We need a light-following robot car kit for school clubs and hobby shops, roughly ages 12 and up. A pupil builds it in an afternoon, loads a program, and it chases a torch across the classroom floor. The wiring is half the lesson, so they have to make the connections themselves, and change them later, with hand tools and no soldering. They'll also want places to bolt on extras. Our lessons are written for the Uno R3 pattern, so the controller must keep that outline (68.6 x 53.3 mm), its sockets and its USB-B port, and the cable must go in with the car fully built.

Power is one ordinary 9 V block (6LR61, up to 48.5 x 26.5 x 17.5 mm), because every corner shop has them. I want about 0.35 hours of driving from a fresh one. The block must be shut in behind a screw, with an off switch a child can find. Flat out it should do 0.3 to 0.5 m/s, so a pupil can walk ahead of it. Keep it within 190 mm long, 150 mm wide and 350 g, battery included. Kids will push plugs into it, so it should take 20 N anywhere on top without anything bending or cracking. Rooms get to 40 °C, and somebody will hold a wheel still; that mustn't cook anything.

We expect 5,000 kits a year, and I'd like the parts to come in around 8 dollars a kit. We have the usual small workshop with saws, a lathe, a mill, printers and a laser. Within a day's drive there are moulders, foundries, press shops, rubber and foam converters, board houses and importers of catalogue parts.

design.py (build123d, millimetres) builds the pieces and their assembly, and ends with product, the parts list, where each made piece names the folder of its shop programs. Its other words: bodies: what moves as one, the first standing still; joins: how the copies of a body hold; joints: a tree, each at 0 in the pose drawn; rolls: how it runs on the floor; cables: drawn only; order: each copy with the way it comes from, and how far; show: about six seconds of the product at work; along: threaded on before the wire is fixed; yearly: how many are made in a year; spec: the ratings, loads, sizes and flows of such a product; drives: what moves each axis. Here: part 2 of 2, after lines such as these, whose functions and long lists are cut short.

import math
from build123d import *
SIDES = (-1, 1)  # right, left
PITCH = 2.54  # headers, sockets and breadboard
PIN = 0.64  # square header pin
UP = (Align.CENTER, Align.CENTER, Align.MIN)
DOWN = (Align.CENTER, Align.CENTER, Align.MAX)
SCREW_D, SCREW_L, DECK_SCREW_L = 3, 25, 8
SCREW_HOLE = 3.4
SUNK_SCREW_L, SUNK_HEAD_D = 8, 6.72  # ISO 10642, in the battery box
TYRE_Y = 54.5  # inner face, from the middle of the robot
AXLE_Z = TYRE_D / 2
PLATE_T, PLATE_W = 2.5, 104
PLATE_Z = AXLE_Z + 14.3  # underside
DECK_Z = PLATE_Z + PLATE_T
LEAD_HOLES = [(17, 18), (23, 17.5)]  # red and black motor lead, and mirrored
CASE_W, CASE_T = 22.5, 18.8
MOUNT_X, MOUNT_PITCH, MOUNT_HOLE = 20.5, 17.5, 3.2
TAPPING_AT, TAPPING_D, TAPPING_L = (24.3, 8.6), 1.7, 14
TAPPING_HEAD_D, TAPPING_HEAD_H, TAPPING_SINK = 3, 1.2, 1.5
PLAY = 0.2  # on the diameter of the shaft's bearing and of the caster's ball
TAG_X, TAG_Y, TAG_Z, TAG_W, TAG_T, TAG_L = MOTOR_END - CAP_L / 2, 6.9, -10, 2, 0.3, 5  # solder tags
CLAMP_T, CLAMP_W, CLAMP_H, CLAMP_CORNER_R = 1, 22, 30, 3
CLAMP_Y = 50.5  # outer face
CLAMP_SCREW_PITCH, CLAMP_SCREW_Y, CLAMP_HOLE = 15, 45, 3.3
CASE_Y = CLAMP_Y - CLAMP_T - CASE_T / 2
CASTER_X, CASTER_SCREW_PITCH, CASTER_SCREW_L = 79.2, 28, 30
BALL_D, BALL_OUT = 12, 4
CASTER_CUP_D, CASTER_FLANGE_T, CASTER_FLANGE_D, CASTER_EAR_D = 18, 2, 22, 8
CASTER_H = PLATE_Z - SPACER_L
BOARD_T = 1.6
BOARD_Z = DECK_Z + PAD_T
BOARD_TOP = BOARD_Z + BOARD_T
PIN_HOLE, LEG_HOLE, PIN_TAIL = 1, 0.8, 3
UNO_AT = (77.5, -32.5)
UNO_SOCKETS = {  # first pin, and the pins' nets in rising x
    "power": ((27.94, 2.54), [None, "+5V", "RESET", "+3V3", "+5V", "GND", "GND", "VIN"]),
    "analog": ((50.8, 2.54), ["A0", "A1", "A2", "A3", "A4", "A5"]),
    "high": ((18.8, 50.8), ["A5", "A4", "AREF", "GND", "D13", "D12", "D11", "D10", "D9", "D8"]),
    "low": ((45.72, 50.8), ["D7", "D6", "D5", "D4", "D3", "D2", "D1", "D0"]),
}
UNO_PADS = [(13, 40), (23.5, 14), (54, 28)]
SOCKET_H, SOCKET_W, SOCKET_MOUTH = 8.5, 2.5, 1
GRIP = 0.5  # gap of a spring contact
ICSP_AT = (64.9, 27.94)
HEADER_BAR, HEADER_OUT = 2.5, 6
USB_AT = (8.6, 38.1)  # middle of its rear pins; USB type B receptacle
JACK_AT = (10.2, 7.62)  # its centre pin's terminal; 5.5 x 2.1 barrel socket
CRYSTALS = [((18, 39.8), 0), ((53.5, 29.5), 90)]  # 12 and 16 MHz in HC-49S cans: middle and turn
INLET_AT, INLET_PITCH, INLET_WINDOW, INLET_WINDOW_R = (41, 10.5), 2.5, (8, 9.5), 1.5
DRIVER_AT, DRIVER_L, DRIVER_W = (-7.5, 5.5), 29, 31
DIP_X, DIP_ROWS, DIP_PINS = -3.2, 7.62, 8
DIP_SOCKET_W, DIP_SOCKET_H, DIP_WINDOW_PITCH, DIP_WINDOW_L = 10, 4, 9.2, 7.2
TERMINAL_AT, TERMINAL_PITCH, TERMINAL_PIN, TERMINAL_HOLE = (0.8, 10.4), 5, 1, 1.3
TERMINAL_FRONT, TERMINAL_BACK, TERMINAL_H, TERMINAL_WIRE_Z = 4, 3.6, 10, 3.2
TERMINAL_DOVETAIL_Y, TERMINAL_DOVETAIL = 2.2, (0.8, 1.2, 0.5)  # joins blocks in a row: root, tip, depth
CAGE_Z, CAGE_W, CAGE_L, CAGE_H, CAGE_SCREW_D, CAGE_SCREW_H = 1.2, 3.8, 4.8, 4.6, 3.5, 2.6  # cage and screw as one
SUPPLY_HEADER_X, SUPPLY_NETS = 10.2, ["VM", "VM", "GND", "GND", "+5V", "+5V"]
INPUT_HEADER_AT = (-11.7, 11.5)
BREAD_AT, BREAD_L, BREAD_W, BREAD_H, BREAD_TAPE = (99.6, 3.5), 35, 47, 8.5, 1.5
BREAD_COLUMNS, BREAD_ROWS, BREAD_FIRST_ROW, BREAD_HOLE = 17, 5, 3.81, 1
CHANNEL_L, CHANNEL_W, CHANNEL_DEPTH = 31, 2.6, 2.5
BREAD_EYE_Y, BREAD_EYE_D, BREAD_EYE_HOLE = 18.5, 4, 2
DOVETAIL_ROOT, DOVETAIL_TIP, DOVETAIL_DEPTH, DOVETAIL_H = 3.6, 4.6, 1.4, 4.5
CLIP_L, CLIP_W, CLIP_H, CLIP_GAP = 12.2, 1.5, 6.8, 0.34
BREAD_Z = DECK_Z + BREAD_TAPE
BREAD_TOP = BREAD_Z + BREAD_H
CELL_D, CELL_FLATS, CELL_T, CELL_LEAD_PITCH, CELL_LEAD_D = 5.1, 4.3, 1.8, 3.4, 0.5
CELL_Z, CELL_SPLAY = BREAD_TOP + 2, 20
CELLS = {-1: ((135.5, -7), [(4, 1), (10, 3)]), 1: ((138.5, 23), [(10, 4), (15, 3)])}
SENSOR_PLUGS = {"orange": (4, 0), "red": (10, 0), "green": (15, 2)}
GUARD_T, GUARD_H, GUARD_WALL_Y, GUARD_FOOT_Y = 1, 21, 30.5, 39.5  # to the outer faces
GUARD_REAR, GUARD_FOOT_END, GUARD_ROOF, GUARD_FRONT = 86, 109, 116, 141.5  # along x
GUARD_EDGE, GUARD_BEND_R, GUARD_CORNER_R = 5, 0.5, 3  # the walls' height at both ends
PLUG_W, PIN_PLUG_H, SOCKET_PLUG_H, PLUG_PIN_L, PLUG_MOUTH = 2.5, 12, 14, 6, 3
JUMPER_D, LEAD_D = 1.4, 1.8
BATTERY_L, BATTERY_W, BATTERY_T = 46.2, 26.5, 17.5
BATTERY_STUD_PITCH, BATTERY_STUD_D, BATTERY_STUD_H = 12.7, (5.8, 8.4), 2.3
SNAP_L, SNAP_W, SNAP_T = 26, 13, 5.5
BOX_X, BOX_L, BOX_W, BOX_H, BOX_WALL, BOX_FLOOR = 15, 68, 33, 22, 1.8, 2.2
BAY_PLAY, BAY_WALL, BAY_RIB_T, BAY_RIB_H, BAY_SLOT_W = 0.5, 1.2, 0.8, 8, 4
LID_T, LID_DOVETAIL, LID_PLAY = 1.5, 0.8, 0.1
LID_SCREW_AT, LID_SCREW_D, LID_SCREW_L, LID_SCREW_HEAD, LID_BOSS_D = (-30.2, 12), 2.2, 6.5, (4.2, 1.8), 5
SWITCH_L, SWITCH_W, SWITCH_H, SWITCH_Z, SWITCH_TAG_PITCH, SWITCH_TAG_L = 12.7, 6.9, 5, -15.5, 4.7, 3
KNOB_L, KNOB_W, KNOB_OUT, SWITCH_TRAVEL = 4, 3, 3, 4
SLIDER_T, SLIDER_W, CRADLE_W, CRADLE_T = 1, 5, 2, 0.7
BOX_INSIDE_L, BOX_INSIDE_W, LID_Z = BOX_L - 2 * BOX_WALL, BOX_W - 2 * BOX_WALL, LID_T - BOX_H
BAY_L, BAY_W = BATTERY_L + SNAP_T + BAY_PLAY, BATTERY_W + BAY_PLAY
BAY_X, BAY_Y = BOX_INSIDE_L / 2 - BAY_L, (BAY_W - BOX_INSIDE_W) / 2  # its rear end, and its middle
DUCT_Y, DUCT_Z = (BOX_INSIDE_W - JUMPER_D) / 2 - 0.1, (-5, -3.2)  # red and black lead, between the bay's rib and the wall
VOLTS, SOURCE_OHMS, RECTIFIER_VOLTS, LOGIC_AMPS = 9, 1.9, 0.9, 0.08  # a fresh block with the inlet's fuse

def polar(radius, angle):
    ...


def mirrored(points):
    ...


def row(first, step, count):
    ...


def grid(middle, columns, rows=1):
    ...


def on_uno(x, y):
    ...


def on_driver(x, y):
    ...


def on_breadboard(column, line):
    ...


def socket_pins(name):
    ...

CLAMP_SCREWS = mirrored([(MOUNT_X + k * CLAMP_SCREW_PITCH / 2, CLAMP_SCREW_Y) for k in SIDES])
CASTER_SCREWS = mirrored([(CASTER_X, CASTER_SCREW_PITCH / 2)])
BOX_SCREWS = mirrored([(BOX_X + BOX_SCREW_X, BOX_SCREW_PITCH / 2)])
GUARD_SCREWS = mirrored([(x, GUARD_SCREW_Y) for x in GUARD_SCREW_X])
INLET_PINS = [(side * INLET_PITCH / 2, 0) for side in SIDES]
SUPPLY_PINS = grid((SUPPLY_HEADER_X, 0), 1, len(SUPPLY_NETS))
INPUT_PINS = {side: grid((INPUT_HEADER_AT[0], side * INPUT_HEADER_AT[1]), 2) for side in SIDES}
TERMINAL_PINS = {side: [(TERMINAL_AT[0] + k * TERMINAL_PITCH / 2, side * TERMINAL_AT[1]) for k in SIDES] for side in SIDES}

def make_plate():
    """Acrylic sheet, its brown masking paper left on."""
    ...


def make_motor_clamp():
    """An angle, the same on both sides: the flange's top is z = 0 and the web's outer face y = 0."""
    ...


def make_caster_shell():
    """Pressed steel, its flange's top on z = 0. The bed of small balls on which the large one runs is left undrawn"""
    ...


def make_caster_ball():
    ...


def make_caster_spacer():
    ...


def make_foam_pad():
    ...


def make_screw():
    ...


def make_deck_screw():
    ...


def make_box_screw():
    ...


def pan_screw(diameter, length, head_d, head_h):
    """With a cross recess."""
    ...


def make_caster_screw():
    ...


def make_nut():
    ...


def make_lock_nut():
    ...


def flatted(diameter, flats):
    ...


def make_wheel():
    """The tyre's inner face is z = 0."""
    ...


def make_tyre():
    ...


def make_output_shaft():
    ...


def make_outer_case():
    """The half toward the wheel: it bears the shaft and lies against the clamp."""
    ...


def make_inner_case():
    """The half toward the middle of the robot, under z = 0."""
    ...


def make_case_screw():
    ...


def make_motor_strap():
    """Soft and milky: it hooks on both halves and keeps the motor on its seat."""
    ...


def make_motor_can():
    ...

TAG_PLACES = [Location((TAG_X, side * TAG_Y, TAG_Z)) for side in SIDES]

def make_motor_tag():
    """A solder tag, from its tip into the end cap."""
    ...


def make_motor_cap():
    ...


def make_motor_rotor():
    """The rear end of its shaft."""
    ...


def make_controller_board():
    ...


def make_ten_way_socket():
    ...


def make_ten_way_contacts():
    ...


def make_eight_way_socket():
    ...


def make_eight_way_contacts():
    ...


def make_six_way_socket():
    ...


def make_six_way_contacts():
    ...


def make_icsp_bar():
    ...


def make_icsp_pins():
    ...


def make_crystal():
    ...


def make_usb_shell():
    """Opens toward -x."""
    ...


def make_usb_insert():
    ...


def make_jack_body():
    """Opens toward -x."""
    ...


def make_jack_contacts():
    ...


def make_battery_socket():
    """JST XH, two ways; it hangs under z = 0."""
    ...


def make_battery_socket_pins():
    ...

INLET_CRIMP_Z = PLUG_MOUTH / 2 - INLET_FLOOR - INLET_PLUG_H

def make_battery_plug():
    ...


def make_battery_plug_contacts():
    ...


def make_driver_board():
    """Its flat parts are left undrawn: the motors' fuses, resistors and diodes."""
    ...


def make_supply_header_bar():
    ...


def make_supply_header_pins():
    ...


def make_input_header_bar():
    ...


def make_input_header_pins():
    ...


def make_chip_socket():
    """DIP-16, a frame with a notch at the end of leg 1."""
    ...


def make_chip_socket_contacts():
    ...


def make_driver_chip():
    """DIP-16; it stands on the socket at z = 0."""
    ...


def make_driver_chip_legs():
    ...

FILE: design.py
def make_terminal_housing():
    """Two poles; the wires enter from -y."""
    with BuildPart() as housing:
        with BuildSketch(Plane.YZ):
            Polygon((-TERMINAL_FRONT, 0), (TERMINAL_BACK, 0), (TERMINAL_BACK, 6.4), (TERMINAL_BACK - 0.6, TERMINAL_H), (1.2 - TERMINAL_FRONT, TERMINAL_H), (-TERMINAL_FRONT, 6.4), align=None)
        extrude(amount=TERMINAL_PITCH, both=True)
        root, tip, depth = TERMINAL_DOVETAIL
        for side, mode in zip(SIDES, (Mode.SUBTRACT, Mode.ADD)):
            with BuildSketch(Location((side * TERMINAL_PITCH, TERMINAL_DOVETAIL_Y, 0))):
                Polygon((0, -root / 2), (depth, -tip / 2), (depth, tip / 2), (0, root / 2), align=None)
            extrude(amount=6.4, mode=mode)
        with GridLocations(TERMINAL_PITCH, 1, 2, 1):
            with Locations((0, -TERMINAL_FRONT, CAGE_Z)):
                Box(CAGE_W, TERMINAL_FRONT + CAGE_L / 2, CAGE_H, align=(Align.CENTER, Align.MIN, Align.MIN), mode=Mode.SUBTRACT)
            with Locations((0, 0, CAGE_Z + CAGE_H)):
                Cylinder(CAGE_SCREW_D / 2 + 0.1, TERMINAL_H, align=UP, mode=Mode.SUBTRACT)
            Cylinder(TERMINAL_PIN / 2, CAGE_Z, align=UP, mode=Mode.SUBTRACT)
    return housing.part


def make_terminal_clamp():
    """One pole: a cage with its solder pin and slotted screw."""
    with BuildPart() as clamp:
        with Locations((0, 0, CAGE_Z)):
            Box(CAGE_W, CAGE_L, CAGE_H, align=UP)
            Cylinder(TERMINAL_PIN / 2, PIN_TAIL + CAGE_Z, align=DOWN)
        with Locations((0, -0.4, TERMINAL_WIRE_Z)):
            Box(CAGE_W - 1.2, CAGE_L, LEAD_D + 0.4, mode=Mode.SUBTRACT)
        with Locations((0, 0, CAGE_Z + CAGE_H)):
            Cylinder(CAGE_SCREW_D / 2, CAGE_SCREW_H, align=UP)
        with Locations((0, 0, CAGE_Z + CAGE_H + CAGE_SCREW_H)):
            Box(CAGE_W, 0.6, 1.4, mode=Mode.SUBTRACT)
    return clamp.part


# ---------------------------------------------------------------- breadboard and sensors

BREAD_CLIPS = [(side * (BREAD_FIRST_ROW + (BREAD_ROWS - 1) * PITCH / 2), y) for side in SIDES for _, y in grid((0, 0), 1, BREAD_COLUMNS)]


def make_breadboard():
    with BuildPart() as body:
        Box(BREAD_L, BREAD_W, BREAD_H, align=UP)
        chamfer(body.edges().group_by(Axis.Z)[-1] + body.edges().filter_by(Axis.Z), 0.3)
        for place, mode in ((Location((BREAD_L / 2, 0, 0), 180), Mode.SUBTRACT), (Location((0, -BREAD_W / 2, 0), 90), Mode.SUBTRACT), (Location((-BREAD_L / 2, 0, 0), 180), Mode.ADD), (Location((0, BREAD_W / 2, 0), 90), Mode.ADD)):
            with BuildSketch(place):  # dovetails that join boards
                Polygon((0, -DOVETAIL_ROOT / 2), (DOVETAIL_DEPTH, -DOVETAIL_TIP / 2), (DOVETAIL_DEPTH, DOVETAIL_TIP / 2), (0, DOVETAIL_ROOT / 2), align=None)
            extrude(amount=DOVETAIL_H, mode=mode)
        with Locations((0, 0, BREAD_H)):
            Box(CHANNEL_W, CHANNEL_L, CHANNEL_DEPTH, align=DOWN, mode=Mode.SUBTRACT)
            with Locations(*mirrored([(0, BREAD_EYE_Y)])):
                CounterBoreHole(BREAD_EYE_HOLE / 2, BREAD_EYE_D / 2, CHANNEL_DEPTH)
        with Locations(*BREAD_CLIPS):
            Box(CLIP_L, CLIP_W, CLIP_H, align=UP, mode=Mode.SUBTRACT)
        with Locations(*[(x, y, BREAD_H) for clip in BREAD_CLIPS for x, y in grid(clip, BREAD_ROWS)]):
            Box(BREAD_HOLE, BREAD_HOLE, BREAD_H - CLIP_H, align=DOWN, mode=Mode.SUBTRACT)
    return body.part


def make_breadboard_clips():
    with BuildPart() as clips:
        with Locations(*BREAD_CLIPS):
            Box(CLIP_L, CLIP_W, CLIP_H, align=UP)
            with Locations((0, 0, 0.4)):
                Box(CLIP_L, CLIP_GAP, CLIP_H, align=UP, mode=Mode.SUBTRACT)
    return clips.part


def make_breadboard_tape():
    with BuildPart() as tape:
        Box(BREAD_L, BREAD_W, BREAD_TAPE, align=DOWN)
    return tape.part


def make_photoresistor():
    """Looks along +x, with the winding light-sensitive track in its face."""
    with BuildPart() as cell:
        extrude(Plane.YZ * flatted(CELL_D, CELL_FLATS), CELL_T)
        with BuildSketch(Plane.YZ.offset(CELL_T)):
            with GridLocations(1, 0.8, 1, 5):
                Rectangle(2.6, 0.3)
            with Locations(*[(1.15 * (-1) ** k, 0.8 * (k - 1.5)) for k in range(4)]):
                Rectangle(0.3, 0.8)
        extrude(amount=-0.15, mode=Mode.SUBTRACT)
    return cell.part


def cell_leads(side):
    """Two uncut leads, from the back of the head down into the breadboard."""
    (x, y), holes = CELLS[side]
    splay = math.radians(side * CELL_SPLAY)
    with BuildPart() as leads:
        for way, hole in zip(SIDES, holes):
            root = Vector(*polar(way * CELL_LEAD_PITCH / 2, splay + math.pi / 2))
            foot = Vector(*on_breadboard(*hole), BREAD_TOP) - Vector(x, y, CELL_Z)
            with BuildLine() as path:
                FilletPolyline(root, root - Vector(*polar(2.5, splay)), foot + Vector(0, 0, 1.2), foot - Vector(0, 0, PLUG_PIN_L), radius=0.8)
            with BuildSketch(Plane(root, z_dir=(*polar(-1, splay), 0))):
                Circle(CELL_LEAD_D / 2)
            sweep(path=path.wire())
    return leads.part


def make_right_cell_leads():
    return cell_leads(-1)


def make_left_cell_leads():
    return cell_leads(1)


def make_sensor_guard():
    """Its feet stand on z = 0; x is the robot's."""
    outer, inner = GUARD_WALL_Y, GUARD_WALL_Y - GUARD_T
    half = [(inner, GUARD_H - GUARD_T), (inner, 0), (GUARD_FOOT_Y, 0), (GUARD_FOOT_Y, GUARD_T), (outer, GUARD_T), (outer, GUARD_H)]
    bends = [(outer, GUARD_T, GUARD_BEND_R), (inner, GUARD_H - GUARD_T, GUARD_BEND_R), (inner, 0, GUARD_BEND_R + GUARD_T), (outer, GUARD_H, GUARD_BEND_R + GUARD_T)]
    with BuildPart() as guard:
        with BuildSketch(Plane.YZ) as section:
            Polygon(*half, *[(-y, z) for y, z in half[::-1]], align=None)
            for side in SIDES:
                for y, z, radius in bends:
                    fillet(section.vertices().sort_by_distance((side * y, z, 0))[0], radius)
        extrude(amount=GUARD_FRONT + 1)
        with BuildSketch(Plane.XZ.offset(-GUARD_FOOT_Y - 1)):  # side view: the walls taper both ways
            Polygon((GUARD_REAR, -1), (GUARD_FOOT_END, -1), (GUARD_FOOT_END, 2), (GUARD_FRONT, GUARD_H - GUARD_EDGE), (GUARD_FRONT, GUARD_H + 1),
                    (GUARD_ROOF, GUARD_H + 1), (GUARD_ROOF, GUARD_H - 2), (GUARD_REAR, GUARD_EDGE), align=None)
        extrude(amount=2 * GUARD_FOOT_Y + 2, mode=Mode.INTERSECT)
        fillet(guard.edges().filter_by(Axis.Z).filter_by(lambda e: abs(e.center().Y) > GUARD_FOOT_Y - 0.1), GUARD_CORNER_R)
        with Locations(*GUARD_SCREWS):
            Hole(CLAMP_HOLE / 2)
    return guard.part


# ---------------------------------------------------------------- jumper ends and battery

def plug_housing(height):
    with BuildPart() as housing:
        Box(PLUG_W, PLUG_W, height, align=UP)
        Box(SOCKET_MOUTH, SOCKET_MOUTH, height, align=UP, mode=Mode.SUBTRACT)
        with Locations((0, 0, 1)):
            Box(1.6, 1.6, height, align=UP, mode=Mode.SUBTRACT)
        with Locations((PLUG_W / 2, 0, 4.5)):  # the latch's window
            Box(1.2, 1.4, 2, mode=Mode.SUBTRACT)
    return housing.part


def make_pin_housing():
    return plug_housing(PIN_PLUG_H)


def make_socket_housing():
    return plug_housing(SOCKET_PLUG_H)


def make_jumper_pin():
    with BuildPart() as pin:
        with Locations((0, 0, 1)):
            Box(1.6, 1.6, PIN_PLUG_H - PLUG_MOUTH - 1, align=UP)
            Box(PIN, PIN, PLUG_PIN_L + 1, align=DOWN)
        chamfer(pin.edges().group_by(Axis.Z)[0], 0.15)
    return pin.part


def make_jumper_socket():
    with BuildPart() as socket:
        with Locations((0, 0, 1)):
            Box(1.6, 1.6, SOCKET_PLUG_H - PLUG_MOUTH - 1, align=UP)
            Box(GRIP, GRIP, HEADER_OUT, align=UP, mode=Mode.SUBTRACT)
    return socket.part


def make_battery():
    with BuildPart() as battery:
        Box(BATTERY_W, BATTERY_T, BATTERY_L, align=UP)
        fillet(battery.edges().filter_by(Axis.Z), 2.2)
        chamfer(battery.edges().group_by(Axis.Z)[0] + battery.edges().group_by(Axis.Z)[-1], 0.5)
        for side, diameter in zip(SIDES, BATTERY_STUD_D):
            with Locations((side * BATTERY_STUD_PITCH / 2, 0, BATTERY_L)):
                Cylinder(diameter / 2, BATTERY_STUD_H, align=UP)
    return battery.part


def lid_slide(play=0):
    """The lid's dovetail, from the box's rear end to its front wall."""
    half = BOX_INSIDE_W / 2 - play
    with BuildPart() as slide:
        with BuildSketch(Plane.YZ.offset(-BOX_L / 2)):
            Polygon((half, -BOX_H), (half + LID_DOVETAIL, LID_Z), (-half - LID_DOVETAIL, LID_Z), (-half, -BOX_H), align=None)
        extrude(amount=BOX_L - BOX_WALL - play)
    return slide.part


def make_battery_box():
    """Walls on all sides keep any block of the standard's sizes; the switch and the snap's slack have a room behind it."""
    with BuildPart() as box:
        Box(BOX_L, BOX_W, BOX_H, align=DOWN)
        fillet(box.edges().filter_by(Axis.Z), 0.8)
        with Locations((0, 0, -BOX_FLOOR)):
            Box(BOX_INSIDE_L, BOX_INSIDE_W, BOX_H, align=DOWN, mode=Mode.SUBTRACT)
        with Locations((BAY_X - BAY_WALL / 2, BAY_Y, LID_Z)):
            Box(BAY_WALL, BAY_W, -LID_Z, align=UP)
            Box(BAY_WALL, BAY_SLOT_W, -LID_Z - BOX_FLOOR, align=UP, mode=Mode.SUBTRACT)
        with Locations((BAY_X + BAY_L / 2, BAY_Y + (BAY_W + BAY_RIB_T) / 2, -BOX_FLOOR)):
            Box(BAY_L, BAY_RIB_T, BAY_RIB_H, align=DOWN)
        with Locations((*LID_SCREW_AT, LID_Z)):
            Cylinder(LID_BOSS_D / 2, -LID_Z, align=UP)
            Cylinder(0.4 * LID_SCREW_D, LID_SCREW_L + 1, align=UP, mode=Mode.SUBTRACT)
        with Locations(*[(-BOX_INSIDE_L / 2, side * SWITCH_L / 2, LID_Z) for side in SIDES]):  # the switch's cradle
            Box(SWITCH_H + CRADLE_T, CRADLE_W, SWITCH_Z - LID_Z + SWITCH_W / 2 + CRADLE_T, align=(Align.MIN, Align.CENTER, Align.MIN))
        add(lid_slide(), mode=Mode.SUBTRACT)
        with Locations((-BOX_INSIDE_L / 2, 0, SWITCH_Z)):
            Box(SWITCH_H, SWITCH_L, SWITCH_W, align=(Align.MIN, Align.CENTER, Align.CENTER), mode=Mode.SUBTRACT)
            Box(2 * BOX_WALL, KNOB_L + SWITCH_TRAVEL, KNOB_W + PLAY, mode=Mode.SUBTRACT)
        with Locations(*[Plane.YZ.offset(BOX_L / 2) * Pos(DUCT_Y, z) for z in DUCT_Z]):  # the leads are gripped where they leave
            Cylinder(JUMPER_D / 2, 2 * BOX_WALL, mode=Mode.SUBTRACT)
        with Locations(*[Location((x - BOX_X, y, -BOX_FLOOR), (180, 0, 0)) for x, y in BOX_SCREWS]):
            CounterSinkHole(SCREW_HOLE / 2, SUNK_HEAD_D / 2, BOX_FLOOR, counter_sink_angle=90)
    return box.part


def make_battery_lid():
    """Slides off toward the tail once its screw is out."""
    with BuildPart() as lid:
        add(lid_slide(LID_PLAY))
        with Locations(*[(x, y, -BOX_H) for x, y in row((BAY_X, 0), (2, 0), 5)]):  # grip for the thumb
            Box(0.8, BOX_W / 2, 0.8, mode=Mode.SUBTRACT)
        with Locations(LID_SCREW_AT):
            Hole((LID_SCREW_D + PLAY) / 2)
    return lid.part


def make_lid_screw():
    return pan_screw(LID_SCREW_D, LID_SCREW_L, *LID_SCREW_HEAD)


def make_switch_body():
    """On the inside of the box's rear wall, which is x = 0."""
    with BuildPart() as body:
        Box(SWITCH_H, SWITCH_L, SWITCH_W, align=(Align.MIN, Align.CENTER, Align.CENTER))
        Box(2 * (SLIDER_T + PLAY), KNOB_L + SWITCH_TRAVEL, SLIDER_W + PLAY, mode=Mode.SUBTRACT)
        with Locations(*mirrored([(SWITCH_H, SWITCH_TAG_PITCH / 2)])):
            Box(SWITCH_TAG_L, 0.4, 1.6, align=(Align.MIN, Align.CENTER, Align.CENTER))
    return body.part


def make_switch_knob():
    with BuildPart() as knob:
        with Locations((PLAY / 2, 0)):
            Box(SLIDER_T, KNOB_L, SLIDER_W, align=(Align.MIN, Align.CENTER, Align.CENTER))
            Box(BOX_WALL + KNOB_OUT, KNOB_L, KNOB_W, align=(Align.MAX, Align.CENTER, Align.CENTER))
        chamfer(knob.faces().sort_by(Axis.X)[0].edges(), 0.4)
    return knob.part


def make_battery_snap():
    with BuildPart() as snap:
        with BuildSketch(Plane.XY.offset(BATTERY_L)):
            RectangleRounded(SNAP_L, SNAP_W, 4)
        extrude(amount=SNAP_T)
        fillet(snap.edges().group_by(Axis.Z)[-1], 1)
        for side, diameter in zip(SIDES, BATTERY_STUD_D):
            with Locations((side * BATTERY_STUD_PITCH / 2, 0, BATTERY_L)):
                Cylinder(diameter / 2 - 0.02, BATTERY_STUD_H, align=UP, mode=Mode.SUBTRACT)
    return snap.part


# ---------------------------------------------------------------- places

DRIVES = [Location((0, side * CASE_Y, AXLE_Z), (-90 * side, 0, 0)) for side in SIDES]
WHEELS = [drive * Pos(Z=TYRE_Y - CASE_Y) for drive in DRIVES]
CLAMPS = [Location((MOUNT_X, side * CLAMP_Y, PLATE_Z), 90 - 90 * side) for side in SIDES]
MOUNTS = [drive * Pos(x, y) for drive in DRIVES for x, y in mirrored([(MOUNT_X, MOUNT_PITCH / 2)])]
UNO = Location((*UNO_AT, BOARD_Z), 90)
ON_UNO = UNO * Pos(Z=BOARD_T)
DRIVER = Location((*DRIVER_AT, BOARD_Z))
ON_DRIVER = DRIVER * Pos(Z=BOARD_T)
TERMINALS = [ON_DRIVER * Location((TERMINAL_AT[0], side * TERMINAL_AT[1], 0), 90 + 90 * side) for side in SIDES]
BREADBOARD = Location((*BREAD_AT, BREAD_Z))
INLET = UNO * Pos(INLET_AT)
BOX = Location((BOX_X, 0, PLATE_Z))
SWITCH = BOX * Pos(-BOX_INSIDE_L / 2, 0, SWITCH_Z)
BATTERY = BOX * Plane(((BOX_INSIDE_L - BAY_PLAY) / 2, BAY_Y, LID_Z + BATTERY_T / 2), x_dir=(0, -1, 0), z_dir=(-1, 0, 0)).location

# Jumpers: colour, the controller's socket and way, the far end, and the loop from there back to the controller
DRIVER_JUMPERS = [
    ("#2bb59a", ("high", 8), INPUT_PINS[-1][0], [(-20, -6, 75), (-21, -9, 89), (-20, -16, 105), (-10, -21, 114), (11, -21, 114), (23, -13, 104), (28, -3, 92), (28, 5, 79)]),
    ("#f2f2f2", ("low", 1), INPUT_PINS[-1][1], [(-16, -3, 75), (-19, 2, 96), (-19, 2, 116), (-12, -1, 128), (-1, -2, 131), (14, -1, 125), (24, 5, 105), (26, 11, 87)]),
    ("#2466cf", ("low", 2), INPUT_PINS[1][0], [(-21, 11, 76), (-22, -1, 92), (-19, -11, 107), (-7, -15, 118), (8, -15, 119), (22, -7, 113), (30, 6, 103), (29, 15, 89)]),
    ("#1c1c1c", ("low", 3), INPUT_PINS[1][1], [(-20, 15, 79), (-24, 14, 103), (-20, 14, 119), (-11, 14, 128), (1, 13, 129), (13, 14, 122), (21, 15, 109), (26, 19, 89)]),
    ("#f2f2f2", ("power", 7), SUPPLY_PINS[0], [(0, -4, 71), (-4, -12, 83), (-5, -17, 95), (2, -19, 107), (15, -17, 112), (32, -11, 113), (49, -3, 109), (62, 6, 101), (72, 12, 87)]),
    ("#e0529a", ("power", 5), SUPPLY_PINS[2], [(0, 1, 71), (-4, -4, 80), (-8, -11, 94), (-2, -15, 105), (14, -16, 109), (31, -11, 109), (51, -1, 105), (64, 6, 97), (72, 8, 83)]),
    ("#ff8848", ("power", 1), SUPPLY_PINS[5], [(1, 11, 76), (1, 8, 94), (2, -4, 108), (6, -18, 112), (14, -30, 112), (32, -37, 108), (48, -32, 104), (61, -22, 97), (70, -11, 85), (74, -4, 76)]),
]
SENSOR_JUMPERS = [
    ("#ff8848", ("analog", 0), SENSOR_PLUGS["orange"], [(101, -9, 86), (97, -9, 108), (88, -5, 126), (75, -1, 134), (58, 6, 131), (52, 11, 119), (56, 14, 102), (68, 16, 84)]),
    ("#f03c42", ("power", 6), SENSOR_PLUGS["red"], [(107, 8, 79), (109, 5, 103), (104, 2, 125), (93, 1, 138), (79, -1, 140), (67, -2, 131), (63, 0, 115), (68, 4, 98), (74, 8, 84)]),
    ("#2bb59a", ("analog", 1), SENSOR_PLUGS["green"], [(106, 16, 83), (104, 5, 101), (97, 2, 123), (84, 7, 135), (71, 14, 133), (62, 18, 121), (62, 20, 105), (69, 19, 85)]),
]
UNO_ENDS = [(*on_uno(*socket_pins(name)[way]), BOARD_TOP + SOCKET_H) for _, (name, way), _, _ in DRIVER_JUMPERS + SENSOR_JUMPERS]
DRIVER_ENDS = [(*on_driver(*pin), BOARD_TOP + HEADER_BAR) for _, _, pin, _ in DRIVER_JUMPERS]
SENSOR_ENDS = [(*on_breadboard(*hole), BREAD_TOP) for _, _, hole, _ in SENSOR_JUMPERS]

if __name__ == "__main__":
    screw, deck_screw, nut, lock_nut, pad = make_screw(), make_deck_screw(), make_nut(), make_lock_nut(), make_foam_pad()
    clamp, wheel, tyre = make_motor_clamp(), make_wheel(), make_tyre()
    inner_case, outer_case, case_screw, strap = make_inner_case(), make_outer_case(), make_case_screw(), make_motor_strap()
    output, can, cap, tag, rotor = make_output_shaft(), make_motor_can(), make_motor_cap(), make_motor_tag(), make_motor_rotor()
    spacer, caster_screw, box_screw = make_caster_spacer(), make_caster_screw(), make_box_screw()
    strip_8, contacts_8, bar_2, pins_2 = make_eight_way_socket(), make_eight_way_contacts(), make_input_header_bar(), make_input_header_pins()
    terminal, terminal_clamp, crystal, cell = make_terminal_housing(), make_terminal_clamp(), make_crystal(), make_photoresistor()
    pin_housing, plug_pin, socket_housing, plug_socket = make_pin_housing(), make_jumper_pin(), make_socket_housing(), make_jumper_socket()
    assembly = Compound(children=[
        Location((0, 0, PLATE_Z)) * make_plate(),  # Plate-1
        *[place * clamp for place in CLAMPS],  # Motor clamp
        *[place * inner_case for place in DRIVES],  # Inner case
        *[place * outer_case for place in DRIVES],  # Outer case
        *[place * Pos(x, y, CASE_T / 2 - TAPPING_SINK) * case_screw for place in DRIVES for x, y in mirrored([TAPPING_AT])],  # Case screw
        *[place * output for place in DRIVES],  # Output shaft
        *[place * can for place in DRIVES],  # Motor can
        *[place * cap for place in DRIVES],  # Motor cap
        *[place * spot * tag for place in DRIVES for spot in TAG_PLACES],  # Motor tag
        *[place * rotor for place in DRIVES],  # Motor rotor
        *[place * strap for place in DRIVES],  # Motor strap
        *[place * wheel for place in WHEELS],  # Wheel
        *[place * tyre for place in WHEELS],  # Tyre
        Location((CASTER_X, 0, CASTER_H)) * make_caster_shell(),  # Caster shell-1
        Location((CASTER_X, 0, BALL_D / 2)) * make_caster_ball(),  # Caster ball-1
        *[Location((x, y, CASTER_H)) * spacer for x, y in CASTER_SCREWS],  # Caster spacer
        *[Location((x, y, CASTER_H - CASTER_FLANGE_T), (180, 0, 0)) * caster_screw for x, y in CASTER_SCREWS],  # Caster screw
        *[Location((x, y, PLATE_Z - CLAMP_T), (180, 0, 0)) * deck_screw for x, y in CLAMP_SCREWS],  # Deck screw
        *[place * Pos(Z=CASE_T / 2 + CLAMP_T) * screw for place in MOUNTS],  # Screw
        *[Location((x, y, DECK_Z)) * nut for x, y in CLAMP_SCREWS + CASTER_SCREWS + BOX_SCREWS],  # Nut
        Location((0, 0, DECK_Z)) * make_sensor_guard(),  # Sensor guard-1
        *[Location((x, y, DECK_Z + GUARD_T)) * deck_screw for x, y in GUARD_SCREWS],  # Deck screw
        *[Location((x, y, PLATE_Z), (180, 0, 0)) * nut for x, y in GUARD_SCREWS],  # Nut
        *[place * Location((0, 0, -CASE_T / 2), (180, 0, 0)) * lock_nut for place in MOUNTS],  # Lock nut
        *[Location((*on_uno(*at), DECK_Z)) * pad for at in UNO_PADS],  # Foam pad
        Location((*DRIVER_AT, DECK_Z)) * pad,  # Foam pad-4
        UNO * make_controller_board(),  # Controller board-1
        ON_UNO * Pos(UNO_SOCKETS["high"][0]) * make_ten_way_socket(),  # Ten-way socket-1
        ON_UNO * Pos(UNO_SOCKETS["high"][0]) * make_ten_way_contacts(),  # Ten-way contacts-1
        *[ON_UNO * Pos(UNO_SOCKETS[name][0]) * strip_8 for name in ("low", "power")],  # Eight-way socket
        *[ON_UNO * Pos(UNO_SOCKETS[name][0]) * contacts_8 for name in ("low", "power")],  # Eight-way contacts
        ON_UNO * Pos(UNO_SOCKETS["analog"][0]) * make_six_way_socket(),  # Six-way socket-1
        ON_UNO * Pos(UNO_SOCKETS["analog"][0]) * make_six_way_contacts(),  # Six-way contacts-1
        ON_UNO * Pos(ICSP_AT) * make_icsp_bar(),  # ICSP bar-1
        ON_UNO * Pos(ICSP_AT) * make_icsp_pins(),  # ICSP pins-1
        ON_UNO * Pos(USB_AT) * make_usb_shell(),  # USB shell-1
        ON_UNO * Pos(USB_AT) * make_usb_insert(),  # USB insert-1
        ON_UNO * Pos(JACK_AT) * make_jack_body(),  # Jack body-1
        ON_UNO * Pos(JACK_AT) * make_jack_contacts(),  # Jack contacts-1
        ON_UNO * Location((*CRYSTALS[0][0], 0), CRYSTALS[0][1]) * crystal,  # Bridge crystal-1
        ON_UNO * Location((*CRYSTALS[1][0], 0), CRYSTALS[1][1]) * crystal,  # Processor crystal-1
        INLET * make_battery_socket(),  # Battery socket-1
        INLET * make_battery_socket_pins(),  # Battery socket pins-1
        DRIVER * make_driver_board(),  # Driver board-1
        ON_DRIVER * Pos(DIP_X) * make_chip_socket(),  # Chip socket-1
        ON_DRIVER * Pos(DIP_X) * make_chip_socket_contacts(),  # Chip socket contacts-1
        ON_DRIVER * Pos(DIP_X, 0, DIP_SOCKET_H) * make_driver_chip(),  # Driver chip-1
        ON_DRIVER * Pos(DIP_X, 0, DIP_SOCKET_H) * make_driver_chip_legs(),  # Driver chip legs-1
        *[place * terminal for place in TERMINALS],  # Terminal housing
        *[place * Pos(side * TERMINAL_PITCH / 2) * terminal_clamp for place in TERMINALS for side in SIDES],  # Terminal clamp
        ON_DRIVER * Pos(SUPPLY_HEADER_X) * make_supply_header_bar(),  # Supply header bar-1
        ON_DRIVER * Pos(SUPPLY_HEADER_X) * make_supply_header_pins(),  # Supply header pins-1
        *[ON_DRIVER * Pos(at) * bar_2 for at in mirrored([INPUT_HEADER_AT])],  # Input header bar
        *[ON_DRIVER * Pos(at) * pins_2 for at in mirrored([INPUT_HEADER_AT])],  # Input header pins
        BREADBOARD * make_breadboard(),  # Breadboard-1
        BREADBOARD * make_breadboard_clips(),  # Breadboard clips-1
        BREADBOARD * make_breadboard_tape(),  # Breadboard tape-1
        *[Location((*CELLS[side][0], CELL_Z), side * CELL_SPLAY) * cell for side in SIDES],  # Photoresistor
        Location((*CELLS[-1][0], CELL_Z)) * make_right_cell_leads(),  # Right cell leads-1
        Location((*CELLS[1][0], CELL_Z)) * make_left_cell_leads(),  # Left cell leads-1
        *[Location(at) * pin_housing for at in UNO_ENDS + SENSOR_ENDS],  # Pin housing
        *[Location(at) * plug_pin for at in UNO_ENDS + SENSOR_ENDS],  # Jumper pin
        *[Location(at) * socket_housing for at in DRIVER_ENDS],  # Socket housing
        *[Location(at) * plug_socket for at in DRIVER_ENDS],  # Jumper socket
        BOX * make_battery_box(),  # Battery box-1
        BOX * make_battery_lid(),  # Battery lid-1
        BOX * Location((*LID_SCREW_AT, -BOX_H), (180, 0, 0)) * make_lid_screw(),  # Lid screw-1
        *[Location((x, y, PLATE_Z - BOX_FLOOR), (180, 0, 0)) * box_screw for x, y in BOX_SCREWS],  # Box screw
        SWITCH * make_switch_body(),  # Switch body-1
        SWITCH * Pos(Y=-SWITCH_TRAVEL / 2) * make_switch_knob(),  # Switch knob-1
        INLET * make_battery_plug(),  # Battery plug-1
        INLET * make_battery_plug_contacts(),  # Battery plug contacts-1
        BATTERY * make_battery(),  # Battery-1
        BATTERY * make_battery_snap(),  # Battery snap-1
    ])


def cable(diameter, colour, points, leaves, arrives):
    """A wire on the chassis through these points, with its direction at both ends."""
    points = [Vector(p) for p in points]
    ways = [Vector(leaves), *[(b - a).normalized() + (c - b).normalized() for a, b, c in zip(points, points[1:], points[2:])], Vector(arrives)]
    return {"d": diameter, "finish": f"{colour} plastic", "through": [["chassis", list(p), list(w.normalized())] for p, w in zip(points, ways)]}


def jumper(colour, start, height, loop, end):
    """From the crimp in one housing, over the loop, into a housing on the controller."""
    ends = [(x, y, z + h - PLUG_MOUTH) for (x, y, z), h in ((start, height), (end, PIN_PLUG_H))]
    wire = cable(JUMPER_D, colour, [ends[0], *loop, ends[1]], (0, 0, 1), (0, 0, -1))
    wire["through"].insert(1, ["chassis", [*start[:2], start[2] + height], [0, 0, 1]])
    wire["through"].insert(-1, ["chassis", [*end[:2], end[2] + PIN_PLUG_H], [0, 0, -1]])
    return wire


LEAD_LOOPS = {  # red and black, heights above the deck
    -1: [[(-10, -17.5, 7), (-6.5, -23.5, 4), (-0.5, -25, 3), (10, -21, 4.5)], [(-3, -17, 7), (2, -23, 6), (10, -25, 6.5), (18, -21, 5.5)]],
    1: [[(-8.5, 30.5, 6.5), (-1, 35, 5), (7, 31.5, 5.5), (13, 22.5, 5.5)], [(-6, 31, 9), (-0.5, 38.5, 9), (8, 37.5, 7.5), (17.5, 25.5, 7.5)]],
}
LEAD_DROPS = [(27, 22, 23), (31, 22, 32)]  # under the deck


def motor_leads(side):
    """Red and black, from the driver's terminal aslant through the deck to the motor's tags."""
    leads = []
    for colour, pin, loop, hole, drop, way in zip(("#f03c42", "#1c1c1c"), TERMINAL_PINS[side], LEAD_LOOPS[side], LEAD_HOLES, LEAD_DROPS, SIDES):
        start = Vector(*on_driver(*pin), BOARD_TOP + TERMINAL_WIRE_Z)
        under = [(*hole, PLATE_Z + PLATE_T / 2), drop, (TAG_X, CASE_Y + TAG_Z, AXLE_Z + way * TAG_Y)]
        wire = cable(LEAD_D, colour, [start, start + Vector(0, side * TERMINAL_FRONT, 0), *[(x, y, DECK_Z + z) for x, y, z in loop], *[(x, side * y, z) for x, y, z in under]], (0, side, 0), (1, 0, 0))
        wire["through"][1][2], wire["through"][-3][2] = [0, side, 0], [0.45, 0, -0.89]
        leads.append(wire)
    return leads


def battery_leads():
    """Red from the snap over the switch, black straight on: along the box's duct, and in a loop to the plug"""
    snap_x, tag_x, snap_z = BAY_X + BAY_PLAY / 2, SWITCH_H + SWITCH_TAG_L / 2 - BOX_INSIDE_L / 2, LID_Z + (BATTERY_T + SNAP_W) / 2 - 2.5
    slack = [((snap_x, BAY_Y - 1, snap_z), (-1, 0, 0)), ((tag_x, -7.5, snap_z + 1), (0, -1, 0)), ((tag_x, -12.5, SWITCH_Z + 4.5), (0, 0, -1)),
             ((tag_x, -7.5, SWITCH_Z), (0, 1, 0)), ((tag_x, -SWITCH_TAG_PITCH / 2, SWITCH_Z), (0, 1, 0))]
    starts = [[((tag_x, SWITCH_TAG_PITCH / 2, SWITCH_Z), (0, 1, 0)), ((tag_x, 9, SWITCH_Z + 5), (0.1, 0.6, 0.8))],
              [((snap_x, BAY_Y + 1, snap_z), (-1, 0, 0)), ((tag_x - 1, 6.5, DUCT_Z[1] - 1), (0, 1, 0))]]
    ways = [slack]
    for start, z, (u, _), sag in zip(starts, DUCT_Z, INLET_PINS[::-1], (-16, -14)):
        x, y, crimp = (INLET * Pos(u, 0, INLET_CRIMP_Z)).position - BOX.position
        ways.append([*start, ((BAY_X - BAY_WALL, DUCT_Y, z), (1, 0, 0)), ((BOX_L / 2, DUCT_Y, z), (1, 0, 0)), ((x - 6, y + 1, sag), (1, -0.2, 0)),
                     ((x, y, crimp - PLUG_MOUTH), (0, 0, 1)), ((x, y, crimp), (0, 0, 1))])
    return [{"d": JUMPER_D, "finish": f"{colour} plastic", "through": [["chassis", list(BOX.position + Vector(at)), list(Vector(heading).normalized())] for at, heading in way]}
            for colour, way in zip(("#f03c42", "#f03c42", "#1c1c1c"), ways)]


def copies(name, numbers):
    return [f"{name}-{n}" for n in numbers]


def put(names, way, travel):
    return {"put": [names] if isinstance(names, str) else names, "from": list(way), "travel": travel}


GEARMOTOR = "BO gear motor 48:1 with one shaft, 3 to 6 V, 200 rpm, 0.16 A idle, 1 A and 0.08 N m stalled"
CASTER = "ball castor 12, steel ball on small balls, pressed steel cup, flange with 2 holes at 28, 8 kg"
BATTERY_BOX = "battery holder with screwed lid and switch for a 9 V block, 68 x 33 x 22, 24 AWG leads, 2 A"
NAMES = {-1: "right", 1: "left"}
HAND = [(side, NAMES[side], n) for n, side in enumerate(SIDES, 1)]
ABOVE, BELOW = (0, 0, 1), (0, 0, -1)


def drive_steps(side, name, n):
    """A gearmotor is bolted to its clamp, and the wheel pushed on against a finger behind the gearcase."""
    unit = [f"{part}-{n}" for part in ("Inner case", "Outer case", "Output shaft", "Motor can", "Motor cap", "Motor rotor", "Motor strap")]
    pair, out, back = (2 * n - 1, 2 * n), (0, side, 0), (0, -side, 0)
    return [put(unit + copies("Case screw", pair) + copies("Motor tag", pair), back, 15),
            put(copies("Screw", pair), out, 30),
            put(copies("Lock nut", pair), back, 8),
            {"group": f"{name} wheel", "steps": [{"put": [f"Wheel-{n}"]}, put(f"Tyre-{n}", out, 20)]},
            put(f"@{name} wheel", out, 15)]


UNO_PARTS = [["Ten-way socket-1", "Ten-way contacts-1"], ["Eight-way socket-1", "Eight-way contacts-1"], ["Eight-way socket-2", "Eight-way contacts-2"], ["Six-way socket-1", "Six-way contacts-1"],
             ["ICSP bar-1", "ICSP pins-1"], ["USB insert-1", "USB shell-1"], ["Jack body-1", "Jack contacts-1"], ["Bridge crystal-1"], ["Processor crystal-1"]]
DRIVER_PARTS = [["Terminal housing-1", "Terminal clamp-1", "Terminal clamp-2"], ["Terminal housing-2", "Terminal clamp-3", "Terminal clamp-4"], ["Supply header bar-1", "Supply header pins-1"],
                ["Input header bar-1", "Input header pins-1"], ["Input header bar-2", "Input header pins-2"], ["Chip socket-1", "Chip socket contacts-1"]]
CONTACTS = {"high": "Ten-way contacts-1", "low": "Eight-way contacts-1", "power": "Eight-way contacts-2", "analog": "Six-way contacts-1"}
PIN_SEATS = [CONTACTS[name] for _, (name, _), _, _ in DRIVER_JUMPERS + SENSOR_JUMPERS] + ["Breadboard clips-1"] * len(SENSOR_JUMPERS)
SOCKET_SEATS = ["Supply header pins-1" if pin in SUPPLY_PINS else f"Input header pins-{1 + (pin[1] > 0)}" for _, _, pin, _ in DRIVER_JUMPERS]


def bought(name, material, finish, grams, **more):
    return {"bought": name, "material": material, "finish": finish, "grams": grams, **more}


product = {
    "name": "Light-following robot car kit",
    "yearly": 5000,
    "pieces": {
        "Plate": {"folder": "plate", "material": "acrylic", "finish": "#e8a573 plastic"},
        "Motor clamp": {"folder": "motor_clamp", "material": "steel DC01", "finish": "zinc steel"},
        "Sensor guard": {"folder": "sensor_guard", "material": "steel DC01", "finish": "zinc steel"},
        "Wheel": {"folder": "wheel", "material": "ABS", "finish": "#f7e64e plastic"},
        "Tyre": {"folder": "tyre", "material": "rubber NR", "finish": "black rubber"},
        "Foam pad": {"folder": "foam_pad", "material": "foam", "finish": "white foam"},
        "Controller board": {"folder": "controller_board", "material": "FR4", "finish": "#1f6fc0 plastic"},
        "Driver board": {"folder": "driver_board", "material": "FR4", "finish": "#55a034 plastic"},
        "Screw": {"bought": "ISO7380 M3x25", "finish": "#c9bd94 zinc steel"},
        "Deck screw": {"bought": "ISO7380 M3x8", "finish": "#c9bd94 zinc steel"},
        "Nut": {"bought": "ISO4032 M3", "finish": "#c9bd94 zinc steel"},

        "Lock nut": {"bought": "ISO10511 M3", "finish": "zinc steel"},
        "Caster screw": bought("machine screw DIN 7985 M3 x 30, threaded to the head", "steel", "#c9bd94 zinc steel", 1.7,
                               threads=[{"male": True, "d": SCREW_D, "pitch": 0.5, "from": [0, 0, 0], "to": [0, 0, -CASTER_SCREW_L]}]),
        "Box screw": {"bought": "ISO10642 M3x8", "finish": "zinc steel"},
        "Lid screw": {"bought": "TAPPING 2.2x6.5", "finish": "zinc steel"},
        "Caster shell": bought(CASTER, "zinc steel", "zinc steel", 15.8),
        "Caster ball": bought(CASTER, "bearing steel", "chrome", 7.1),
        "Caster spacer": bought("round spacer M3 x 20, bore 3.2, outside 6, nylon", "PA6", "white plastic", 0.46),
        "Inner case": bought(GEARMOTOR, "ABS", "#f5dc3c plastic", 5.25),
        "Outer case": bought(GEARMOTOR, "ABS", "#f5dc3c plastic", 5.25),
        "Case screw": bought(GEARMOTOR, "steel", "zinc steel", 0.25),
        "Output shaft": bought(GEARMOTOR, "nylon", "white plastic", 0.8),
        "Motor can": bought(GEARMOTOR, "steel", "zinc steel", 15.8),
        "Motor cap": bought(GEARMOTOR, "nylon", "black plastic", 0.9),
        "Motor tag": bought(GEARMOTOR, "phosphor bronze", "tin", 0.025),
        "Motor rotor": bought(GEARMOTOR, "steel", "steel", 0.2),
        "Motor strap": bought(GEARMOTOR, "TPU", "#f4f2ea translucent plastic", 0.4, flexible=True),
        "Ten-way socket": bought("pin header, female 1x10, 2.54 mm pitch, 8.5 mm high, 3 A", "PBT", "black plastic", 0.55),
        "Ten-way contacts": bought("pin header, female 1x10, 2.54 mm pitch, 8.5 mm high, 3 A", "phosphor bronze", "tin", 0.25, flexible=True),
        "Eight-way socket": bought("pin header, female 1x8, 2.54 mm pitch, 8.5 mm high, 3 A", "PBT", "black plastic", 0.45),
        "Eight-way contacts": bought("pin header, female 1x8, 2.54 mm pitch, 8.5 mm high, 3 A", "phosphor bronze", "tin", 0.2, flexible=True),
        "Six-way socket": bought("pin header, female 1x6, 2.54 mm pitch, 8.5 mm high, 3 A", "PBT", "black plastic", 0.35),
        "Six-way contacts": bought("pin header, female 1x6, 2.54 mm pitch, 8.5 mm high, 3 A", "phosphor bronze", "tin", 0.15, flexible=True),
        "ICSP bar": bought("ICSP header, six tinned pins at 2.54 mm", "PBT", "black plastic", 0.12),
        "ICSP pins": bought("ICSP header, six tinned pins at 2.54 mm", "brass", "tin", 0.24),
        "USB shell": bought("USB type B receptacle for boards", "brass", "nickel", 1.9),
        "USB insert": bought("USB type B receptacle for boards", "PBT", "white plastic", 1.5),
        "Jack body": bought("DC-005 power jack 5.5 x 2.1, 24 V 2.5 A", "PBT", "black plastic", 1.23),
        "Jack contacts": bought("DC-005 power jack 5.5 x 2.1, 24 V 2.5 A", "brass", "nickel", 0.42),
        "Bridge crystal": bought("quartz crystal 12 MHz, HC-49S", "nickel-plated steel", "nickel", 0.55),
        "Processor crystal": bought("quartz crystal 16 MHz, HC-49S", "nickel-plated steel", "nickel", 0.55),
        "Chip socket": bought("16-way socket for a dual-in-line chip, leaf contacts, 1 A", "PBT", "black plastic", 0.55),
        "Chip socket contacts": bought("16-way socket for a dual-in-line chip, leaf contacts, 1 A", "phosphor bronze", "tin", 0.25, flexible=True),
        "Driver chip": bought("L293 dual H-bridge without diodes, 36 V, 1 A a channel, 2 A peak", "epoxy", "#2a2624 plastic", 0.8),
        "Driver chip legs": bought("L293 dual H-bridge without diodes, 36 V, 1 A a channel, 2 A peak", "copper", "tin", 0.22),
        "Terminal housing": bought("MX126 screw terminal, 2 poles at 5 mm, 300 V 10 A", "PA66", "#3fc27f plastic", 0.52),
        "Terminal clamp": bought("MX126 screw terminal, 2 poles at 5 mm, 300 V 10 A", "brass", "tin", 0.62),
        "Supply header bar": bought("six tinned header pins at 2.54 mm, 3 A", "PBT", "black plastic", 0.12),
        "Supply header pins": bought("six tinned header pins at 2.54 mm, 3 A", "brass", "tin", 0.24),
        "Input header bar": bought("two tinned header pins at 2.54 mm, 3 A", "PBT", "black plastic", 0.04),
        "Input header pins": bought("two tinned header pins at 2.54 mm, 3 A", "brass", "tin", 0.08),
        "Breadboard": bought("solderless breadboard, 170 points, self-adhesive", "acetal", "#fa4f50 plastic", 9),
        "Breadboard clips": bought("solderless breadboard, 170 points, self-adhesive", "phosphor bronze", "nickel", 4, flexible=True),
        "Breadboard tape": bought("solderless breadboard, 170 points, self-adhesive", "foam", "white foam", 0.3),
        "Photoresistor": bought("photoresistor GL5528, 5 mm, 10 to 20 kohm at 10 lux", "ceramic", "#dcae9c plastic", 0.12),
        "Right cell leads": bought("photoresistor GL5528, 5 mm, 10 to 20 kohm at 10 lux", "copper", "tin", 0.12),
        "Left cell leads": bought("photoresistor GL5528, 5 mm, 10 to 20 kohm at 10 lux", "copper", "tin", 0.12),
        "Pin housing": bought("jumper wire's pin end, 2.54 mm, 24 AWG, 2 A", "PBT", "black plastic", 0.07),
        "Jumper pin": bought("jumper wire's pin end, 2.54 mm, 24 AWG, 2 A", "brass", "tin", 0.1),
        "Socket housing": bought("jumper wire's socket end, 2.54 mm, 24 AWG, 2 A", "PBT", "black plastic", 0.08),
        "Jumper socket": bought("jumper wire's socket end, 2.54 mm, 24 AWG, 2 A", "phosphor bronze", "tin", 0.1, flexible=True),
        "Battery socket": bought("JST XH header for boards, 2 ways at 2.5 mm, keyed, 3 A", "PA66", "white plastic", 0.15),
        "Battery socket pins": bought("JST XH header for boards, 2 ways at 2.5 mm, keyed, 3 A", "brass", "tin", 0.06),
        "Battery plug": bought("JST XH plug, 2 ways at 2.5 mm, keyed, 3 A", "PA66", "white plastic", 0.12),
        "Battery plug contacts": bought("JST XH plug, 2 ways at 2.5 mm, keyed, 3 A", "phosphor bronze", "tin", 0.1, flexible=True),
        "Battery box": bought(BATTERY_BOX, "ABS", "black plastic", 14),
        "Battery lid": bought(BATTERY_BOX, "ABS", "black plastic", 3),
        "Switch body": bought(BATTERY_BOX, "steel", "zinc steel", 1.2),
        "Switch knob": bought(BATTERY_BOX, "acetal", "grey plastic", 0.1),
        "Battery": bought("9 V battery 6LR61 alkaline, 0.55 Ah", "steel case with cells", "#26457d paint", 46),
        "Battery snap": bought("snap clip for a 9 V battery, with leads", "PVC", "black plastic", 2.4),
    },
    "bodies": {
        "chassis": ["Plate-1"],
        **{f"{name} wheel": [f"{piece}-{n}" for piece in ("Output shaft", "Wheel", "Tyre")] for _, name, n in HAND},
        "caster ball": ["Caster ball-1"],
        "switch": ["Switch knob-1"],
    },
    "joins": [
        *[[f"{a}-{n}", f"{b}-{n}", "press"] for _, _, n in HAND for a, b in (("Wheel", "Output shaft"), ("Tyre", "Wheel"))],
        *[[f"Foam pad-{n}", other, "glue"] for n, held in enumerate(["Controller board-1"] * len(UNO_PADS) + ["Driver board-1"], 1) for other in ("Plate-1", held)],
        ["Breadboard tape-1", "Plate-1", "glue"],
        *[[part[-1], "Controller board-1", "solder"] for part in UNO_PARTS],
        ["Battery socket pins-1", "Controller board-1", "solder"],
        *[[metal, "Driver board-1", "solder"] for _, *metals in DRIVER_PARTS for metal in metals],
        ["ICSP bar-1", "ICSP pins-1", "press"],
        ["Driver chip legs-1", "Chip socket contacts-1", "clamp"],
        *[[f"Jumper pin-{n}", seat, "clamp"] for n, seat in enumerate(PIN_SEATS, 1)],
        *[[f"Jumper socket-{n}", seat, "clamp"] for n, seat in enumerate(SOCKET_SEATS, 1)],
        ["Right cell leads-1", "Breadboard clips-1", "clamp"],
        ["Left cell leads-1", "Breadboard clips-1", "clamp"],
        ["Battery plug contacts-1", "Battery socket pins-1", "clamp"],
        ["Battery snap-1", "Battery-1", "clamp"],
    ],
    "joints": [
        *[{"name": f"{name} wheel", "type": "hinge", "on": "chassis", "moves": f"{name} wheel", "at": [0, side * CASE_Y, AXLE_Z], "axis": [0, 1, 0]} for side, name, _ in HAND],
        {"name": "caster ball", "type": "ball", "on": "chassis", "moves": "caster ball", "at": [CASTER_X, 0, BALL_D / 2], "axis": [0, 1, 0]},
        {"name": "switch", "type": "slide", "on": "chassis", "moves": "switch", "at": list(SWITCH.position), "axis": [0, 1, 0], "range": [0, SWITCH_TRAVEL]},
    ],
    # The gearmotor's ratings, at 6 V. A fresh block leaves it 5.3 V and 170 rpm, 0.43 m/s, and limits a stall to 0.04 N m.
    # Driving takes 0.002 N m a wheel. The motor's fuse passes about five times that for good, and opens when the wheel is held.
    "drives": [{"joint": f"{name} wheel", "by": [f"Motor can-{n}", f"Output shaft-{n}"], "rated": 0.02, "peak": 0.08, "speed": 1200} for _, name, n in HAND],
    "rolls": {"along": [1, 0, 0], "wheels": [["right wheel", "Tyre-1"], ["left wheel", "Tyre-2"], ["caster ball.turn", "Caster ball-1"]]},
    # Rails
    #   Battery, 9 V, 1.7 ohm fresh; 0.44 A running, 1.15 A with both motors starting or stalled: snap, switch, red lead, keyed plug (3 A),
    #       1.25 A resettable fuse on the controller; back by the black lead. Behind the fuse it parts into the two rails below.
    #   Motors, 7.3 V running, 0.36 A, 1.07 A stalled: 2 A rectifier, VIN socket, white jumper (2 A), the driver's VM; back by the pink jumper
    #   5 V, 0.08 A: Schottky diode, 47 uF and the low-dropout SPX2920, for processor and USB bridge, and by the orange jumper for the driver's logic.
    #       It holds 4.9 V through a start of both motors on a block worn to 8 V and 3 ohm, and 4.5 V down to 7.6 V and 3.4 ohm.
    #   3.3 V, no load: the controller's MCP1700, the reference of the supply changeover
    #   Barrel socket and USB feed the 5 V rail alone, for work on the bench; diodes keep the battery off their contacts, and them off battery and motors.
    # Right motor: L293 bridge 1 and 2, red and black 22 AWG leads; set from D9 (green) and D6 (white)
    # Left motor: L293 bridge 3 and 4, red and black 22 AWG leads; set from D5 (blue) and D4 (black)
    #   A channel bears 1 A. Eight 1 A diodes on the driver board take the kickback, and 0.68 ohm, 0.5 W stands in each motor's line. Its motor takes 0.18 A running, 0.53 A stalled, 0.63 A briefly if the other one is off; its resettable fuse
    #   holds 0.35 A cold and 0.25 A on the warm board, and trips surely at 0.53 A once a stall has brought the board to 60 C.
    # Right photoresistor: A0 with its pull-up (orange); left: A1 (green); both return to ground by the red jumper
    # Stop: the battery box's switch at the tail cuts the battery from all. The kit has no brake or encoder.
    "cables": [
        *[jumper(colour, start, SOCKET_PLUG_H, loop, end) for (colour, _, _, loop), start, end in zip(DRIVER_JUMPERS, DRIVER_ENDS, UNO_ENDS)],
        *[jumper(colour, start, PIN_PLUG_H, loop, end) for (colour, _, _, loop), start, end in zip(SENSOR_JUMPERS, SENSOR_ENDS, UNO_ENDS[len(DRIVER_JUMPERS):])],
        *motor_leads(-1), *motor_leads(1), *battery_leads(),
    ],
    # Wires are no steps: the motors come with their leads on, which go up through the deck as they are fitted
    "order": [
        {"group": "controller", "steps": [{"put": ["Controller board-1"]}, *[put(part, ABOVE, 10) for part in UNO_PARTS], put(["Battery socket-1", "Battery socket pins-1"], BELOW, 10)]},
        {"group": "driver", "steps": [{"put": ["Driver board-1"]}, *[put(part, ABOVE, 10) for part in DRIVER_PARTS], put(["Driver chip-1", "Driver chip legs-1"], ABOVE, 15)]},
        {"group": "battery", "steps": [{"put": ["Battery-1"]}, put("Battery snap-1", (-1, 0, 0), 6)]},
        {"put": ["Plate-1"]},
        put(copies("Motor clamp", (1, 2)), BELOW, 10),
        put(copies("Deck screw", range(1, 5)), BELOW, 40),
        put(copies("Nut", range(1, 5)), ABOVE, 25),
        put(copies("Caster spacer", (1, 2)), BELOW, 10),
        put(["Caster shell-1", "Caster ball-1"], BELOW, 10),
        put(copies("Caster screw", (1, 2)), BELOW, 50),
        put(copies("Nut", (5, 6)), ABOVE, 25),
        *[step for hand in HAND for step in drive_steps(*hand)],
        put(["Battery box-1", "Switch body-1", "Switch knob-1"], BELOW, 40),
        put(copies("Box screw", (1, 2)), BELOW, 30),
        put(copies("Nut", (7, 8)), ABOVE, 10),
        put(copies("Foam pad", range(1, 5)), ABOVE, 10),
        put("@driver", ABOVE, 10),
        put("@controller", ABOVE, 25),
        put(["Breadboard-1", "Breadboard clips-1", "Breadboard tape-1"], ABOVE, 25),
        put(["Photoresistor-1", "Right cell leads-1"], ABOVE, 10),
        put(["Photoresistor-2", "Left cell leads-1"], ABOVE, 10),
        put("Sensor guard-1", ABOVE, 25),
        put(copies("Deck screw", range(5, 9)), ABOVE, 15),
        put(copies("Nut", range(9, 13)), BELOW, 15),
        *[put([f"Socket housing-{n}", f"Jumper socket-{n}"], ABOVE, 20) for n in range(1, len(SOCKET_SEATS) + 1)],
        *[put([f"Pin housing-{n}", f"Jumper pin-{n}"], ABOVE, 20) for n in range(1, len(PIN_SEATS) + 1)],
        put(["Battery plug-1", "Battery plug contacts-1"], BELOW, 10),
        put("@battery", BELOW, 25),
        put("Battery lid-1", (-1, 0, 0), 70),
        put("Lid screw-1", BELOW, 10),
    ],
    "show": [{"move": {"switch": SWITCH_TRAVEL}, "seconds": 0.4}, {"light": True, "seconds": 0.3}, {"move": {"roll": 120}, "seconds": 1.4}, {"move": {"roll": 300}, "seconds": 1.4}, {"move": {"roll": 0}, "seconds": 2.5}],
    "spec": {
        "grams": 315,
        "volts": VOLTS,
        "run_hours": 0.35,  # at 0.44 A the block gives 0.15 Ah before it is worn to 7.6 V and 3.4 ohm
    },
}
